**Product**

A miniature double-acting air cylinder, held by its threaded nose, for builders of small assembly and sorting machines. They need short, fast pushes and pulls where larger cylinders don't fit.

**Performance**
- Bore 10 mm, stroke 15 mm (+1/0).
- Moves 2 kg along the rod at 0.5 MPa, with the load at no more than half the theoretical thrust.
- Speed up to 500 mm/s.
- Absorbs 0.035 J at either end of the stroke. The customer throttles speed and load to stay within this.
- Works from 0.15 to 0.686 MPa; proof pressure 1.05 MPa.
- Indoor use, up to 60 °C.
- The machine guides the load. Stray side force at the rod's tip is about 1 N. The rod may turn.

**Size and mass**
- At most 95 mm from rod tip to rear end, rod in.
- At most 16 mm across, so that units can stand close together.
- At most 30 g.

**Must fit**
- Bracket: 8.2 mm hole in 2 to 3 mm plate, with an M8×1 nut 4 mm high, tightened to 6 N m.
- Rod end: M4 male thread, tip 20 mm ahead of the bracket's rear face when in.
- Air: two M5 ports facing the same way, for fittings that enter 3.5 mm and seal on a flat with a gasket.
- ISO metric threads throughout.

**Business**
- 20,000 a year.
- Middle-priced: cost matters, but leaks lose customers.
- Worn units are replaced whole, not repaired.
- Type and pressure rating readable from the port side.

**Maker**
- A precision turned-parts shop with a hand assembly bench.
- Tooling money covers only small, simple moulds.
- It makes no rubber seals, so these must be catalogue sizes.

# The design

## What 2 kg and 0.035 J ask of a 10 mm bore

The bore gives 78.5 mm², so 0.5 MPa pushes with 39.3 N. A 2 kg load needs 19.6 N, which is half. With a 3.96 mm rod the pulling area is 66.2 mm², or 33.1 N. At 0.686 MPa the push is 53.9 N.

Proof pressure puts 1.05 × 78.5 = 82 N on each end of the barrel. The end stop is worse. I work it out below and design for 320 N through rod, piston, tube and joints.

## Holding two ends on a thin tube

| Option | Result |
|---|---|
| Tie rods | M2 rods outside an 11 mm tube sit 6.5 mm from the axis, and their nuts reach 17 mm across the diagonal, over the 16 mm limit. |
| Threaded tube | A 0.5 mm pitch takes about 0.3 mm of a 0.5 mm wall. A thicker tube would fit, but a screwed cover stops at any angle, so the ports don't line up by themselves. |
| Barrel and front cover in one | One joint fewer, but the rod seal's groove then lies 49 mm from the open end, behind a 4.6 mm bore. |
| **Separate covers, tube ends rolled into grooves** | Narrow, and the ports are aligned on the covers' flats before rolling. Can't be reopened, which whole replacement allows. |

Both covers are 12 mm hexagon, 13.9 mm across corners. That clears the 11 mm tube, takes a spanner and gives the ports a flat 6.9 mm wide.

The rolled neck overlaps the spigot between 9.4 and 9.96 mm diameter, which is 8.5 mm². At 320 N it bears with 38 MPa.

## Where the length goes

The tube holds two 4.8 mm spigots, two 1 mm bumpers, a 13 mm piston and 15.4 mm of travel: 40 mm. The extra 0.4 mm is there to keep scatter from making a stroke short. Covers of 13 and 10 mm bring the body to 63 mm, and the rod's 20 mm to 83 mm.

## A guide and a seal inside an M8 nose

The plate and nut take 7 mm, so the nose is 8 mm long. Its first 1.5 mm is a plain pilot.

Tightening to 6 N m pulls with about 6 / (0.2 × 0.008) = 3,750 N. Between the 6.77 mm thread root and the 4.03 mm bore there is 23.3 mm², so 161 MPa. With half the torque as twist this becomes about 190 MPa, against 240 MPa for 6061-T6. A bush with a 0.5 mm wall would leave 16.4 mm² and about 260 MPa. So the rod runs directly in the cover, in a 10.6 mm long bore that hard anodising closes to 4 H8.

The guide and the piston's wear ring stand 43 mm apart with the rod in and 28 mm with it out. With the rod out, 1 N at the tip puts about 2.2 N on the guide.

A 3.8 × 1 O-ring sits behind the guide in a 5.6 mm groove, squeezed 18%. It goes in through the 4.6 mm airway.

## Letting air in beside the rod

The front port meets the airway round the rod, an annulus of 4.3 mm². The rod's surface is only 4.02 mm below the flat. Full thread runs 3.4 mm and the tap's lead another 0.8 mm, so a 3.5 mm stud seats 0.52 mm short of the rod.

The rear port is blind. A 1.5 mm duct joins it below its thread to a 4.2 mm well facing the piston. At 500 mm/s the piston needs 39 cm³/s, or 22 m/s through the duct.

## Rod to piston

A nut on the rod's tail would need locking and more room in the rear cover. Riveting needs neither. The 2.5 mm tail carries 320 / 4.9 = 65 MPa. The rod's shoulder presses on 2.8 mm² of brass at 114 MPa, below the 170 MPa yield of half-hard bar. Riveting loads the same ring, which yields above 2.8 × 170 = 476 N. How much of the riveting force reaches it has still to be worked out; if it is more, the shoulder must be wider. A small O-ring keeps air from crossing the piston along the rod.

Two cup seals sit back to back, each with its lips toward its own chamber. Between them an acetal ring keeps the metal off the tube.

## Stopping without a cushion needle

Air cushions need needles and extra length. A 1 mm TPU bumper should be enough for 0.035 J. It lands on about 22 mm², so at a modulus of 40 MPa its stiffness is 880 N/mm. Energy and full air pressure together press it in by 0.35 mm, at 880 × 0.35 = 308 N. The hub is then still 0.75 mm from the cover.

Four grooves let air under a resting bumper. Without them, front air at 0.15 MPa would start on 24 mm² instead of 66 mm²: 3.6 N instead of 9.9 N.

## What each piece is made of

At 20,000 a year the round metal pieces suit automatic lathes. Castings would still need their threads and close bores cut.

| Piece | Material | Process and what it asks |
|---|---|---|
| Front cover | aluminium 6061-T6, black anodised | hexagon bar, turned; guide, groove, nose and spigot in one chucking |
| Rear cover | same | hexagon bar, turned from both ends, port drilled into the duct |
| Tube | stainless 304 | drawn tube, parted, ground, honed; ends rolled at assembly |
| Rod | stainless 304 | thread end reduced and rolled, tail end turned; ground, polished; plain tail until riveted |
| Piston | brass C360 | turned; socket and grooves in one chucking |
| Wear ring | acetal | moulded with its gap |
| Bumper, 2 | TPU | moulded with its vents |
| Label | PET film | printed with "10 × 15" and "0.15–0.686 MPa", in 2 mm letters on two lines 1 mm apart, centred in line with the ports; die cut |
| Cup seals 10 × 6 × 2.55, 2 | NBR | bought |
| O-rings 3.8 × 1; 8 × 1 (2); 2.6 × 0.6 | NBR | bought |
| M4 nut, ISO 4032 | nickel-plated steel | bought |

There is no wiring. Hoses, valve and throttles belong to the machine. Only seal friction holds the rod when the air is vented.

## An order that spares the rubber

1. Push the rod seal down a thin tube that covers the port.
2. Fit the front spigot's gasket.
3. Pass the rod in from the nose, tail first, so that its thread never meets the seal. Test the seal now, while it can be changed.
4. Fit the small O-ring, push on the dressed piston and rivet it.
5. Slide the tube on. Its 10.6 mm mouth takes the 10.4 mm lips and gaskets without a sleeve.
6. Add the rear cover with its gasket, line up the flats and roll both ends.
7. Test for stroke and leaks, then fit label and rod nut.

The customer takes the rod nut off to mount the unit, as the M8 nut won't pass over it.

## Check against the brief

| Target | Verdict |
|---|---|
| Stroke 15 +1/0 | 15.4 mm nominal, which leaves −0.4/+0.6 mm for tube, spigots, piston and bumpers together; their tolerances have still to be set and added up |
| 2 kg at 0.5 MPa | met outward at half thrust, with nothing to spare; missed inward, where 19.6 N is 59% of 33.1 N. Any rod takes area from a 10 mm bore, so the inward rating is 1.6 kg at 0.5 MPa, whose 15.7 N is 47% of the pull. The buyer has still to accept that, or to supply 0.6 MPa for the 2 kg, where the pull is 39.7 N |
| 500 mm/s | to be tested |
| 0.035 J | to be tested; 308 N by the sum above, but a bumper a tenth stiffer than assumed reaches the 320 N design load. If the measured force is higher, the TPU must be softer |
| Moves at 0.15 MPa | to be tested; 11.8 N out and 9.9 N in against seal friction |
| Proof 1.05 MPa | tube met, 10.5 MPa hoop stress against a yield of about 205 MPa; rolled joints to be tested, also at 320 N |
| 60 °C | to be tested, bumpers above all |
| Side force 1 N | to be tested for guide wear |
| 95 mm long, 16 mm across | met, 83 and 13.9 mm |
| 30 g | met by estimate, about 25 g |
| Bracket, ISO threads | met; plate and nut take 7 of the nose's 8 mm |
| Nose at 6 N m | met with dry threads, about 190 of 240 MPa; to be tested with greased ones, which pull harder: at a factor of 0.15 instead of 0.2, 5,000 N and about 236 MPa. If the nose yields in that test, the buyer must agree to dry threads or less torque, or it needs a stronger alloy |
| Rod tip at 20 mm | met, nominal |
| M5 fittings, 3.5 mm | depth met, though the front port binds on longer studs; sealing to be tested, as the flat is only 0.8 mm wide beside the port |
| Ports face the same way; rating readable there | met; the label's two lines take 5 mm round the tube, within 26° either side of the ports' line, and the longer one about 20 of the label's 32.5 mm |
| Price | not costed |
| Seals of catalogue size | not shown; a supplier's part number has still to be found for each |

I accept three weak spots. The full 2 kg at 500 mm/s carries 0.25 J, seven times what the bumpers take, so throttles are essential. The guide has no replaceable bush. The rod seal can't be changed once the piston is riveted.

design.py (build123d, millimetres) builds the pieces and their assembly, and ends with product, the parts list, where each made piece names the folder of its shop programs. Its other words: bodies: what moves as one, the first standing still; joins: how the copies of a body hold; joints: a tree, each at 0 in the pose drawn; flexible: thin and springy; stops: copies that meet at the end of a range; order: each copy with the way it comes from, and how far; show: about six seconds of the product at work; set: formed after fitting; yearly: how many are made in a year; spec: the ratings, loads, sizes and flows of such a product; drives: what moves each axis; tools: tool points with their payload.

FILE: design.py
"""Miniature double-acting air cylinder, nose mounted: 10 mm bore, 15 mm stroke.

Every piece is built about the axis Z. A station is a distance behind the mounting shoulder.
"""
from math import cos, degrees, pi, radians, tan

from build123d import *


# Ratings
BORE = 10
STROKE = 15  # +1/0
OVERTRAVEL = 0.4  # covers the scatter of bumpers, spigots, piston and tube, so that no stroke is short
TRAVEL = STROKE + OVERTRAVEL
RATED_MPA = 0.5
MOST_MPA = 0.686  # 7 kgf/cm2
PROOF_MPA = 1.05
SPEED = 500
PAYLOAD_KG = 2  # outward: half the thrust at the rated pressure
INWARD_KG = 1.6  # inward at the rated pressure, as the rod takes 16% of the area; 2 kg would need 0.6 MPa
IMPACT_JOULES = 0.035  # most that may arrive at a stroke's end: the payload at 180 mm/s, or 0.25 kg at full speed
IMPACT_NEWTONS = 320  # with which a bumper stops that under full pressure
NOSE_NEWTON_METRES = 6  # most on the host's mounting nut

# Both covers
HEX_AF = 12
HEX_CORNERS = HEX_AF / cos(radians(30))
HEX_FACE_D = 11.6
HEX_CHAMFER_ANGLE = 30
HEX_CHAMFER = (HEX_CORNERS - HEX_FACE_D) / 2 * tan(radians(HEX_CHAMFER_ANGLE))
SPIGOT_D = BORE - 0.04  # slip fit in the tube
SPIGOT_L = 5 - OVERTRAVEL / 2
SPIGOT_LEAD_D, SPIGOT_LEAD_L = 9.5, 0.5
GASKET_D, GASKET_CORD = 8, 1  # metric O-ring
GASKET_ROOT_D = 8.4  # stretches it a little, so that it lies centred, and squeezes it by a fifth
GASKET_AT, GASKET_GROOVE = 2.8, 1.5  # its middle, from the hexagon
RECESS_D, RECESS_L = 6.6, 1.8  # deeper than the piston's hub is long, so that only the bumper lands
LEAD = 0.3  # lead-in of bores and shaft ends
EDGE = 0.1  # broken edge that rubber passes
DRILL_ANGLE = 140

# Ports: ISO 261 M5 x 0.8, for fittings that seal on the flat with a gasket
PORT_D, PORT_PITCH = 5, 0.8
PORT_DRILL = PORT_D - PORT_PITCH
PORT_SINK_D = 5.3
PORT_RUN_OUT = 3 * PORT_PITCH  # drilled beyond the thread
STUD_L = 3.5  # most that a fitting may enter either port: a stud of 4 with its gasket of 0.5

# Front cover; the nose is ISO 261 M8 x 1
FRONT_L = 13
FRONT_PORT_AT = 8
FRONT_FULL_THREAD_L = 3.4  # takes the stud past the start of its chamfer; a longer one binds just short of the rod
FRONT_TAP_LEAD = PORT_PITCH  # of a short-lead bottoming tap, whose last turn is not of full depth
FRONT_THREAD_L = FRONT_FULL_THREAD_L + FRONT_TAP_LEAD
NOSE_D, NOSE_PITCH, NOSE_L = 8, 1, 8
NOSE_THREAD_L = 6.5  # the rest is a plain pilot for the bracket
NOSE_CHAMFER = 0.65
GUIDE_D = 4.03  # the rod's bearing: reamed, closed to 4 H8 by the hard anodising, and greased
ROD_SEAL_D, ROD_SEAL_CORD = 3.8, 1  # metric O-ring
GLAND_D, GLAND_AT, GLAND_L = 5.6, 2.6, 1.4  # its groove, which squeezes it by a sixth
AIRWAY_D = 4.6  # air runs between this bore and the rod; its end backs the seal past the middle of the cord

# Rear cover
REAR_L = 10
REAR_PORT_AT = 5  # from the rear face
REAR_THREAD_L = 6 * PORT_PITCH
WELL_D, WELL_L = 4.2, 5.5  # central hole that faces the piston
DUCT_D = 1.5  # from the well into the port, under its thread

# Tube; each end is rolled down into the groove at the root of a spigot
TUBE_D, TUBE_L = 11, 40
CRIMP_DEPTH, CRIMP_LAND, CRIMP_RAMP = 0.3, 0.8, 0.3
CRIMP_L = CRIMP_LAND + CRIMP_RAMP
CRIMP_ROOT_D = BORE - 2 * CRIMP_DEPTH
MOUTH_D = BORE + 2 * LEAD  # wider than gaskets and cup lips; tapers at 20 degrees under the crimp's land

# Label
LABEL_L, LABEL_R = 32.5, 1
LABEL_W, LABEL_T = 16, 0.1
LABEL_AT = 17.5
LABEL_WRAP = degrees(2 * LABEL_W / (TUBE_D + LABEL_T))
LABEL_EDGE_ANGLE = 72  # its right edge, from the ports

# Rod; its end is ISO 261 M4 x 0.7, rolled on a neck of the pitch diameter
ROD_SIZE, ROD_PITCH = 4, 0.7
ROD_D = ROD_SIZE - 0.04  # running fit in the front cover
ROD_REACH = 20  # shoulder to tip, retracted
ROD_THREAD_L, ROD_CHAMFER = 7, 0.45
NECK_D, NECK_L, NECK_CONE = 3.55, 8.3, 0.6
PILOT_BORE, PILOT_L = 3.6, 2.8  # a step for the gasket, thin enough to pass the rod seal untouched
PILOT_D = PILOT_BORE - 0.04  # slip fit in the piston
PILOT_CONE = 0.7  # leads the rod into its seal
TAIL_D, TAIL_L = 2.5, 6  # rivet through the piston
RIVET_HOLE_D = TAIL_D + 0.1  # the tail swells to fill it
RIVET_D, RIVET_CROWN = 4, 0.3  # 90 degree head; its crown takes up the scatter of hole and lengths
RIVET_L = (RIVET_D - RIVET_HOLE_D) / 2
ROD_GASKET_D, ROD_GASKET_CORD = 2.6, 0.6  # metric O-ring
ROD_GASKET_ROOT_D = 2.7  # squeezes it by a quarter
ROD_GASKET_AT, ROD_GASKET_GROOVE = 1.4, 0.9  # its middle, ahead of the rod's shoulder

# Rod nut: ISO 4032 M4
NUT_AF, NUT_H, NUT_FACE_D = 7, 3.2, 6.6
NUT_FROM_TIP = 3.2
NUT_TURN = 18

# Piston: land, seal, land, wear ring, land, seal, land
PISTON_D, PISTON_L = 9.65, 13  # the lands back the seals, and stay clear of the tube
SEAL_ROOT_D, SEAL_GROOVE = 6, 3  # housing of a 10 x 6 x 2.55 cup seal
WEAR_ROOT_D, WEAR_GROOVE = 8, 2
LAND = (PISTON_L - 2 * SEAL_GROOVE - WEAR_GROOVE) / 4
SEAL_AT = WEAR_GROOVE / 2 + LAND  # heel of each seal, from the piston's middle
HUB_D, BEAD_D, BEAD_L = 5.6, 6.2, 0.7  # a bumper is stretched over each bead
BEAD_LEAD = 0.2
SOCKET_STEP_L = PILOT_L - LEAD  # shorter than the pilot, so that the rod seats on its shoulder
RIVET_MOUTH_D = 2.9  # clears the radius at the tail's root

# Wear ring
WEAR_D, WEAR_L, WEAR_GAP = BORE - 0.15, WEAR_GROOVE - 0.2, 1
GATE_FLAT = 0.1  # keeps the gate's scar off the bore

# Bumpers; their vents let air under a piston that rests on a cover
BUMPER_D, BUMPER_T = 9, 1
VENTS, VENT_W, VENT_DEPTH = 4, 1.2, 0.3

# Cup seals, drawn free: their lips reach into what they press on
PISTON_SEAL_L = 2.55
LIP_T, LIP_PRELOAD, HEEL_L, HEEL_RELIEF = 0.5, 0.2, 1, 0.1

# Stations, rod retracted
REAR_AT = FRONT_L + TUBE_L
BODY_L = REAR_AT + REAR_L
PISTON_AT = FRONT_L + SPIGOT_L + TRAVEL + BUMPER_T + PISTON_L / 2
HUB_END = PISTON_L / 2 + BUMPER_T + BEAD_L  # from the piston's middle
ROD_L = ROD_REACH + PISTON_AT + HUB_END
ROD_SHOULDER = ROD_L - TAIL_L  # from the tip
AXIS_HEIGHT = HEX_AF / 2

# Thrust in newtons
RATED_PUSH, MOST_PUSH = (round(mpa * pi / 4 * BORE**2, 1) for mpa in (RATED_MPA, MOST_MPA))


def half_section(*corners):
    """Sketch to revolve about Z, from corners given as (diameter, z)."""
    with BuildSketch(Plane.XZ) as half:
        Polygon(*[(d / 2, z) for d, z in corners], align=None)
    return half.sketch


def band(inner_d, outer_d, z, width):
    """Half section of a plain ring or groove that begins at z."""
    return half_section((inner_d, z), (outer_d, z), (outer_d, z + width), (inner_d, z + width))


def groove(root_d, rim_d, middle, width):
    """Half section of an outside groove with both rims broken."""
    side = [(root_d, width / 2), (rim_d - 2 * EDGE, width / 2), (rim_d + 2 * EDGE, width / 2 + 2 * EDGE)]
    return half_section(*[(d, middle - z) for d, z in side], *[(d, middle + z) for d, z in reversed(side)])


def drill_point(d):
    """Height of a drill's cone."""
    return d / 2 / tan(radians(DRILL_ANGLE / 2))


def drilling(d, depth):
    """A blind hole from z = 0 downward that ends in the drill's cone."""
    with BuildPart() as hole:
        revolve(half_section((0, 0), (0, -depth - drill_point(d)), (d, -depth), (d, 0)), Axis.Z)
    return hole.part


def cover_body(length, port_at, thread_l, hole_d):
    """What both covers share: the hexagon from z = 0, the spigot beyond it, and the port toward +Y."""
    end = length + SPIGOT_L
    with BuildPart() as cover:
        with BuildSketch():
            RegularPolygon(HEX_AF / 2, 6, major_radius=False)
        extrude(amount=length)
        # Corners chamfered at both ends
        past_d = 2 * HEX_CORNERS - HEX_FACE_D
        for z, inward in ((0, 1), (length, -1)):
            revolve(half_section((HEX_FACE_D, z), (past_d, z), (past_d, z + inward * 2 * HEX_CHAMFER)), Axis.Z, mode=Mode.SUBTRACT)
        # Spigot with its crimp groove and lead-in
        revolve(half_section((0, length), (CRIMP_ROOT_D, length), (CRIMP_ROOT_D, length + CRIMP_LAND), (SPIGOT_D, length + CRIMP_L),
                             (SPIGOT_D, end - SPIGOT_LEAD_L), (SPIGOT_LEAD_D, end), (0, end)), Axis.Z)
        # Gasket groove
        revolve(groove(GASKET_ROOT_D, SPIGOT_D, length + GASKET_AT, GASKET_GROOVE), Axis.Z, mode=Mode.SUBTRACT)
        # Hub recess, with the lead-in of the central hole
        floor = end - RECESS_L
        revolve(half_section((0, end), (RECESS_D + 2 * EDGE, end), (RECESS_D, end - EDGE), (RECESS_D, floor), (hole_d + 2 * LEAD, floor),
                             (hole_d, floor - 2 * LEAD), (0, floor - 2 * LEAD)), Axis.Z, mode=Mode.SUBTRACT)
        # Port
        with Locations(Plane((0, HEX_AF / 2, port_at), x_dir=(0, 0, 1), z_dir=(0, 1, 0))):
            add(drilling(PORT_DRILL, thread_l + PORT_RUN_OUT), mode=Mode.SUBTRACT)
            CounterSinkHole(PORT_D / 2, PORT_SINK_D / 2, thread_l, 90)
    return cover.part


def make_front_cover():
    """Origin on the mounting shoulder; the nose points to -Z."""
    tip, gland_end = -NOSE_L, GLAND_AT + GLAND_L
    with BuildPart() as cover:
        add(cover_body(FRONT_L, FRONT_PORT_AT, FRONT_THREAD_L, AIRWAY_D))
        # Mounting nose
        with BuildSketch():
            Circle(NOSE_D / 2)
        extrude(amount=tip)
        chamfer(cover.edges().sort_by(Axis.Z)[0], NOSE_CHAMFER)
        # Guide and airway
        revolve(half_section((0, tip), (GUIDE_D + 2 * LEAD, tip), (GUIDE_D, tip + LEAD), (GUIDE_D, GLAND_AT), (AIRWAY_D, GLAND_AT),
                             (AIRWAY_D, FRONT_L + SPIGOT_L), (0, FRONT_L + SPIGOT_L)), Axis.Z, mode=Mode.SUBTRACT)
        # Groove of the rod seal, both rims broken
        revolve(half_section((GUIDE_D, GLAND_AT - EDGE), (GUIDE_D + 2 * EDGE, GLAND_AT), (GLAND_D, GLAND_AT), (GLAND_D, gland_end),
                             (AIRWAY_D + 2 * EDGE, gland_end), (AIRWAY_D, gland_end + EDGE), (GUIDE_D, gland_end + EDGE)),
                Axis.Z, mode=Mode.SUBTRACT)
    return cover.part


def make_rear_cover():
    """Origin on the rear face; the spigot points to +Z."""
    end = REAR_L + SPIGOT_L
    with BuildPart() as cover:
        add(cover_body(REAR_L, REAR_PORT_AT, REAR_THREAD_L, WELL_D))
        with Locations((0, 0, end)):
            add(drilling(WELL_D, WELL_L), mode=Mode.SUBTRACT)
            add(drilling(DUCT_D, end - REAR_PORT_AT), mode=Mode.SUBTRACT)
    return cover.part


def make_tube(rolled=True):
    """Origin in the middle. Until the covers are in, its ends are straight."""
    end, neck = TUBE_L / 2, 2 * CRIMP_DEPTH if rolled else 0
    with BuildPart() as tube:
        revolve(half_section((BORE, 0), (TUBE_D, 0), (TUBE_D, end - CRIMP_L), (TUBE_D - neck, end - CRIMP_LAND), (TUBE_D - neck, end),
                             (MOUTH_D - neck, end), (BORE - neck, end - CRIMP_LAND), (BORE, end - CRIMP_L)), Axis.Z)
        mirror(about=Plane.XY)
    return tube.part


def rivet():
    """The tail as set: swollen into its hole, spread into the countersink, and crowned."""
    with BuildPart() as tail:
        revolve(half_section((0, ROD_SHOULDER), (RIVET_HOLE_D, ROD_SHOULDER), (RIVET_HOLE_D, ROD_L - RIVET_L), (RIVET_D, ROD_L),
                             (RIVET_D, ROD_L + RIVET_CROWN), (0, ROD_L + RIVET_CROWN)), Axis.Z)
    return tail.part


def plain_tail(length):
    """The tail as turned, with its lead-in."""
    with BuildPart() as tail:
        with BuildSketch(Plane.XY.offset(ROD_SHOULDER)):
            Circle(TAIL_D / 2)
        extrude(amount=length)
        chamfer(tail.edges().sort_by(Axis.Z)[-1], LEAD)
    return tail.part


def rivet_stock():
    """Length of tail beyond the piston that gives the rivet all its metal."""
    return (rivet().volume - plain_tail(TAIL_L).volume) / (pi / 4 * TAIL_D**2)


def make_rod(riveted=True):
    """Origin at the tip. Until the piston is on, its tail is a plain pin."""
    pilot = ROD_SHOULDER - PILOT_L
    tail = rivet() if riveted else plain_tail(TAIL_L + round(rivet_stock(), 1))
    with BuildPart() as rod:
        # Thread, neck, running length and pilot
        revolve(half_section((0, 0), (ROD_SIZE - 2 * ROD_CHAMFER, 0), (ROD_SIZE, ROD_CHAMFER), (ROD_SIZE, ROD_THREAD_L),
                             (NECK_D, ROD_THREAD_L), (NECK_D, NECK_L), (ROD_D, NECK_L + NECK_CONE), (ROD_D, pilot - PILOT_CONE),
                             (PILOT_D, pilot), (PILOT_D, ROD_SHOULDER - LEAD), (PILOT_D - EDGE, ROD_SHOULDER), (0, ROD_SHOULDER)), Axis.Z)
        # Gasket groove
        revolve(groove(ROD_GASKET_ROOT_D, PILOT_D, ROD_SHOULDER - ROD_GASKET_AT, ROD_GASKET_GROOVE), Axis.Z, mode=Mode.SUBTRACT)
        add(tail)
    return rod.part


def make_piston():
    """Origin in the middle; the rod enters from -Z."""
    face, seat = PISTON_L / 2, HUB_END - TAIL_L
    with BuildPart() as piston:
        # One half with its hub, bead and grooves, then the other
        revolve(half_section((0, 0), (PISTON_D, 0), (PISTON_D, face - LEAD), (PISTON_D - 2 * LEAD, face), (HUB_D, face),
                             (HUB_D, face + BUMPER_T), (BEAD_D, face + BUMPER_T), (BEAD_D, HUB_END - 2 * BEAD_LEAD),
                             (BEAD_D - 2 * BEAD_LEAD, HUB_END), (0, HUB_END)), Axis.Z)
        revolve(groove(SEAL_ROOT_D, PISTON_D, SEAL_AT + SEAL_GROOVE / 2, SEAL_GROOVE), Axis.Z, mode=Mode.SUBTRACT)
        mirror(about=Plane.XY)
        revolve(groove(WEAR_ROOT_D, PISTON_D, 0, WEAR_GROOVE), Axis.Z, mode=Mode.SUBTRACT)
        # Socket for the rod; its cone lets the gasket in
        revolve(half_section((0, -HUB_END), (ROD_SIZE + 2 * BEAD_LEAD, -HUB_END), (ROD_SIZE, 2 * BEAD_LEAD - HUB_END),
                             (ROD_SIZE, seat - SOCKET_STEP_L - PILOT_CONE), (PILOT_BORE, seat - SOCKET_STEP_L), (PILOT_BORE, seat),
                             (RIVET_MOUTH_D, seat), (0, seat + drill_point(RIVET_MOUTH_D))), Axis.Z, mode=Mode.SUBTRACT)
        # Rivet hole
        with Locations((0, 0, HUB_END)):
            CounterSinkHole(RIVET_HOLE_D / 2, RIVET_D / 2, counter_sink_angle=90)
    return piston.part


def make_wear_ring():
    """A split band; the gap lies toward +Y, the flat for the gate toward -Y."""
    with BuildPart() as ring:
        with BuildSketch():
            Circle(WEAR_D / 2)
            Circle(WEAR_ROOT_D / 2, mode=Mode.SUBTRACT)
            Rectangle(WEAR_GAP, WEAR_D, align=(Align.CENTER, Align.MIN), mode=Mode.SUBTRACT)
            with Locations((0, GATE_FLAT - WEAR_D / 2)):
                Rectangle(WEAR_D, 2 * GATE_FLAT, align=(Align.CENTER, Align.MAX), mode=Mode.SUBTRACT)
        extrude(amount=WEAR_L)
    return ring.part


def make_bumper():
    """Lies on the piston at z = 0; the vents face the cover."""
    with BuildPart() as bumper:
        revolve(band(HUB_D, BUMPER_D, 0, BUMPER_T), Axis.Z)
        with BuildSketch(Plane.XY.offset(BUMPER_T)):
            with PolarLocations((HUB_D + BUMPER_D) / 4, VENTS, start_angle=180 / VENTS):
                Rectangle(BUMPER_D - HUB_D, VENT_W)
        extrude(amount=-VENT_DEPTH, mode=Mode.SUBTRACT)
    return bumper.part


def make_label():
    """Adhesive film as it lies on the tube, from +X round toward +Y."""
    with BuildPart() as label:
        revolve(band(TUBE_D, TUBE_D + 2 * LABEL_T, 0, LABEL_L), Axis.Z, LABEL_WRAP)
        fillet(label.edges().sort_by(SortBy.LENGTH)[:4], LABEL_R)
    return label.part


def make_piston_seal():
    """U-cup: heel on z = 0, lips toward +Z, the heel relieved on its sliding side."""
    heel_out, middle, top = BORE - 2 * HEEL_RELIEF, (SEAL_ROOT_D + BORE) / 2, PISTON_SEAL_L
    lip_in, lip_out = SEAL_ROOT_D - 2 * LIP_PRELOAD, BORE + 2 * LIP_PRELOAD
    with BuildPart() as seal:
        revolve(half_section((SEAL_ROOT_D, 0), (heel_out, 0), (heel_out, HEEL_L), (lip_out, top - LIP_PRELOAD), (BORE, top),
                             (lip_out - 2 * LIP_T, top), (middle + LIP_T, HEEL_L), (middle - LIP_T, HEEL_L),
                             (lip_in + 2 * LIP_T, top), (SEAL_ROOT_D, top), (lip_in, top - LIP_PRELOAD), (SEAL_ROOT_D, HEEL_L)), Axis.Z)
    return seal.part


def o_ring(bore, cord):
    with BuildPart() as ring:
        Torus((bore + cord) / 2, cord / 2)
    return ring.part


def make_rod_seal():
    return o_ring(ROD_SEAL_D, ROD_SEAL_CORD)


def make_tube_gasket():
    return o_ring(GASKET_D, GASKET_CORD)


def make_piston_gasket():
    return o_ring(ROD_GASKET_D, ROD_GASKET_CORD)


def make_rod_nut():
    past_d = NUT_AF + 2
    drop = (past_d - NUT_FACE_D) / 2 * tan(radians(HEX_CHAMFER_ANGLE))
    with BuildPart() as nut:
        with BuildSketch():
            RegularPolygon(NUT_AF / 2, 6, major_radius=False)
            Circle(ROD_SIZE / 2, mode=Mode.SUBTRACT)
        extrude(amount=NUT_H)
        revolve(half_section((0, 0), (NUT_FACE_D, 0), (past_d, drop), (past_d, NUT_H - drop), (NUT_FACE_D, NUT_H), (0, NUT_H)),
                Axis.Z, mode=Mode.INTERSECT)
    return nut.part


def on_axis(station, above=0):
    """The cylinder lies on a flat of each cover, ports up, rod toward +y."""
    return (0, -station, AXIS_HEIGHT + above)


def rearward(station, turn=0):
    """Place of a piece whose +Z points to the rear; its +Y points up."""
    return Location(on_axis(station), (90, 0, turn))


def forward(station):
    """Place of a piece whose +Z points to the rod's tip; its +Y points up."""
    return Location(on_axis(station), (-90, 0, 180))


if __name__ == "__main__":
    tube_gasket, piston_seal, bumper = make_tube_gasket(), make_piston_seal(), make_bumper()
    assembly = Compound(children=[
        rearward(0) * make_front_cover(),  # Front cover-1
        forward(BODY_L) * make_rear_cover(),  # Rear cover-1
        rearward(FRONT_L + TUBE_L / 2) * make_tube(),  # Tube-1
        rearward(LABEL_AT, 90 - LABEL_EDGE_ANGLE) * make_label(),  # Label-1
        rearward(GLAND_AT + GLAND_L / 2) * make_rod_seal(),  # Rod seal-1
        rearward(FRONT_L + GASKET_AT) * tube_gasket,  # Tube gasket-1
        rearward(REAR_AT - GASKET_AT) * tube_gasket,  # Tube gasket-2
        rearward(-ROD_REACH) * make_rod(),  # Rod-1
        rearward(NUT_FROM_TIP - ROD_REACH, NUT_TURN) * make_rod_nut(),  # Rod nut-1
        rearward(ROD_SHOULDER - ROD_GASKET_AT - ROD_REACH) * make_piston_gasket(),  # Piston gasket-1
        rearward(PISTON_AT) * make_piston(),  # Piston-1
        rearward(PISTON_AT - WEAR_L / 2) * make_wear_ring(),  # Wear ring-1
        forward(PISTON_AT - SEAL_AT) * piston_seal,  # Piston seal-1
        rearward(PISTON_AT + SEAL_AT) * piston_seal,  # Piston seal-2
        forward(PISTON_AT - PISTON_L / 2) * bumper,  # Bumper-1
        rearward(PISTON_AT + PISTON_L / 2) * bumper,  # Bumper-2
    ])

AHEAD, BEHIND, ABOVE = [0, 1, 0], [0, -1, 0], [0, 0, 1]

product = {
    "name": "Miniature double-acting air cylinder, 10 mm bore, 15 mm stroke",
    "yearly": 20000,
    "pieces": {
        "Front cover": {"folder": "front_cover", "material": "aluminium 6061-T6", "finish": "black anodised"},
        "Rear cover": {"folder": "rear_cover", "material": "aluminium 6061-T6", "finish": "black anodised"},
        "Tube": {"folder": "tube", "material": "stainless steel 304", "finish": "stainless steel", "set": True},
        "Rod": {"folder": "rod", "material": "stainless steel 304", "finish": "stainless steel", "set": True},
        "Piston": {"folder": "piston", "material": "brass C360", "finish": "brass"},
        "Wear ring": {"folder": "wear_ring", "material": "acetal (POM)", "finish": "white plastic", "flexible": True},
        "Bumper": {"folder": "bumper", "material": "TPU", "finish": "#d8b866 plastic"},
        "Label": {"folder": "label", "material": "PET", "finish": "white plastic", "flexible": True},
        "Piston seal": {"bought": "pneumatic piston cup seal 10 x 6 x 2.55, NBR 80", "material": "rubber NBR", "finish": "black rubber", "grams": 0.12},
        "Rod seal": {"bought": f"ORING {ROD_SEAL_D}x{ROD_SEAL_CORD}", "material": "rubber NBR"},
        "Tube gasket": {"bought": f"ORING {GASKET_D}x{GASKET_CORD}", "material": "rubber NBR"},
        "Piston gasket": {"bought": f"ORING {ROD_GASKET_D}x{ROD_GASKET_CORD}", "material": "rubber NBR"},
        "Rod nut": {"bought": "ISO4032 M4", "finish": "nickel steel"},
    },
    "bodies": {
        "barrel": ["Front cover-1", "Rear cover-1", "Tube-1", "Label-1", "Rod seal-1", "Tube gasket-1", "Tube gasket-2"],
        "rod": ["Rod-1", "Rod nut-1", "Piston gasket-1", "Piston-1", "Wear ring-1", "Piston seal-1", "Piston seal-2", "Bumper-1", "Bumper-2"],
    },
    # Seals, gaskets, wear ring and bumpers are captive in their grooves. The rod nut is a jam nut for the host's fitting.
    "joins": [
        ["Tube-1", "Front cover-1", "crimp"],
        ["Tube-1", "Rear cover-1", "crimp"],
        ["Label-1", "Tube-1", "glue"],  # by its own adhesive
        ["Rod-1", "Piston-1", "stake"],
    ],
    # Air drives the stroke; the round rod is also free to spin
    "joints": [{"name": "stroke", "type": "turn-slide", "on": "barrel", "moves": "rod", "at": on_axis(0), "axis": AHEAD, "range": [0, TRAVEL]}],
    "stops": [
        {"joint": "stroke.slide", "at": 0, "between": ["Bumper-2", "Rear cover-1"]},
        {"joint": "stroke.slide", "at": TRAVEL, "between": ["Bumper-1", "Front cover-1"]},
    ],
    # Supply: filtered air at 0.15 to 0.686 MPa from the host's five-port valve, which also vents it for a stop.
    # The rear port drives the rod out, the front port draws it in. Nothing is electric.
    # The ratings are the thrust outward before seal friction; the pull inward is 84% of it
    "drives": [{"joint": "stroke.slide", "by": ["Tube-1", "Piston-1"], "rated": RATED_PUSH, "peak": MOST_PUSH, "speed": SPEED, "brake": False}],
    # The payload acts along the rod, on a guide of the host's. This is the one outward; inward it is INWARD_KG.
    # Payload and speed are separate limits:
    # the host's throttles keep the two together within IMPACT_JOULES.
    "tools": [{"on": "Rod-1", "at": on_axis(-ROD_REACH), "payload_kg": PAYLOAD_KG}],
    # Bore, guide and seals are greased. The rod goes in tail first, so that its thread passes neither guide nor seal.
    "order": [
        {"put": ["Front cover-1"]},
        # A plunger pushes the ring, either way round, down a thin tube that covers the port, against a pin in the guide
        {"put": ["Rod seal-1"], "from": BEHIND, "travel": 20},
        {"put": ["Tube gasket-1"], "from": BEHIND, "travel": 8},
        {"put": ["Rod-1"], "from": AHEAD, "travel": 62},  # then the rod seal is tested for leaks, while it can still be changed
        {"put": ["Piston gasket-1"], "from": BEHIND, "travel": 16},
        {"group": "piston", "steps": [
            {"put": ["Piston-1"]},
            {"put": ["Wear ring-1"], "from": BEHIND, "travel": 14},
            {"put": ["Piston seal-1"], "from": AHEAD, "travel": 10},
            {"put": ["Piston seal-2"], "from": BEHIND, "travel": 10},
            {"put": ["Bumper-1"], "from": AHEAD, "travel": 6},
            {"put": ["Bumper-2"], "from": BEHIND, "travel": 6},
        ]},
        {"put": ["@piston"], "from": BEHIND, "travel": 22},  # then the tail is riveted, the rod's tip on an anvil and its shank in soft jaws
        {"put": ["Tube-1"], "from": BEHIND, "travel": 45},
        {"group": "rear end", "steps": [
            {"put": ["Rear cover-1"]},
            {"put": ["Tube gasket-2"], "from": AHEAD, "travel": 8},
        ]},
        {"put": ["@rear end"], "from": BEHIND, "travel": 12},  # flats in line; then both tube ends are rolled shut for good
        {"put": ["Label-1"], "from": ABOVE, "travel": 12},
        {"put": ["Rod nut-1"], "from": AHEAD, "travel": 10},
    ],
    "show": [
        {"move": {"stroke.slide": TRAVEL}, "seconds": 1.6},
        {"move": {"stroke.slide": 0}, "seconds": 1.6},
        *[{"move": {"stroke.slide": end}, "seconds": 0.7} for end in (TRAVEL, 0, TRAVEL, 0)],
    ],
    "spec": {
        "size": [round(HEX_CORNERS, 1), ROD_REACH + BODY_L, HEX_AF],
        "grams": 25,
        "mates": [["Front cover-1", "M8x1"], ["Front cover-1", "M5"], ["Rear cover-1", "M5"], ["Rod-1", "M4"]],
        "limits": {"inward_payload_kg": INWARD_KG, "impact_joules": IMPACT_JOULES, "nose_newton_metres": NOSE_NEWTON_METRES, "stud_mm": STUD_L},
        "loads": [
            {"in": "Tube-1", "bar": 10 * PROOF_MPA},
            {"joint": "stroke.slide", "newtons": MOST_PUSH},
            *[{"on": "Rod-1", "newtons": IMPACT_NEWTONS, "way": way, "at": on_axis(-ROD_REACH)} for way in (AHEAD, BEHIND)],
        ],
        "flows": [
            {"of": "air", "bar": 10 * MOST_MPA, "in": on_axis(FRONT_PORT_AT, HEX_AF / 2 - 1),
             "out": on_axis(FRONT_L + SPIGOT_L + 2, RECESS_D / 2), "open": {"stroke.slide": STROKE / 2}},
            {"of": "air", "bar": 10 * MOST_MPA, "in": on_axis(BODY_L - REAR_PORT_AT, HEX_AF / 2 - 1),
             "out": on_axis(REAR_AT - SPIGOT_L - 2, RECESS_D / 2), "open": {"stroke.slide": STROKE / 2}},
        ],
    },
}
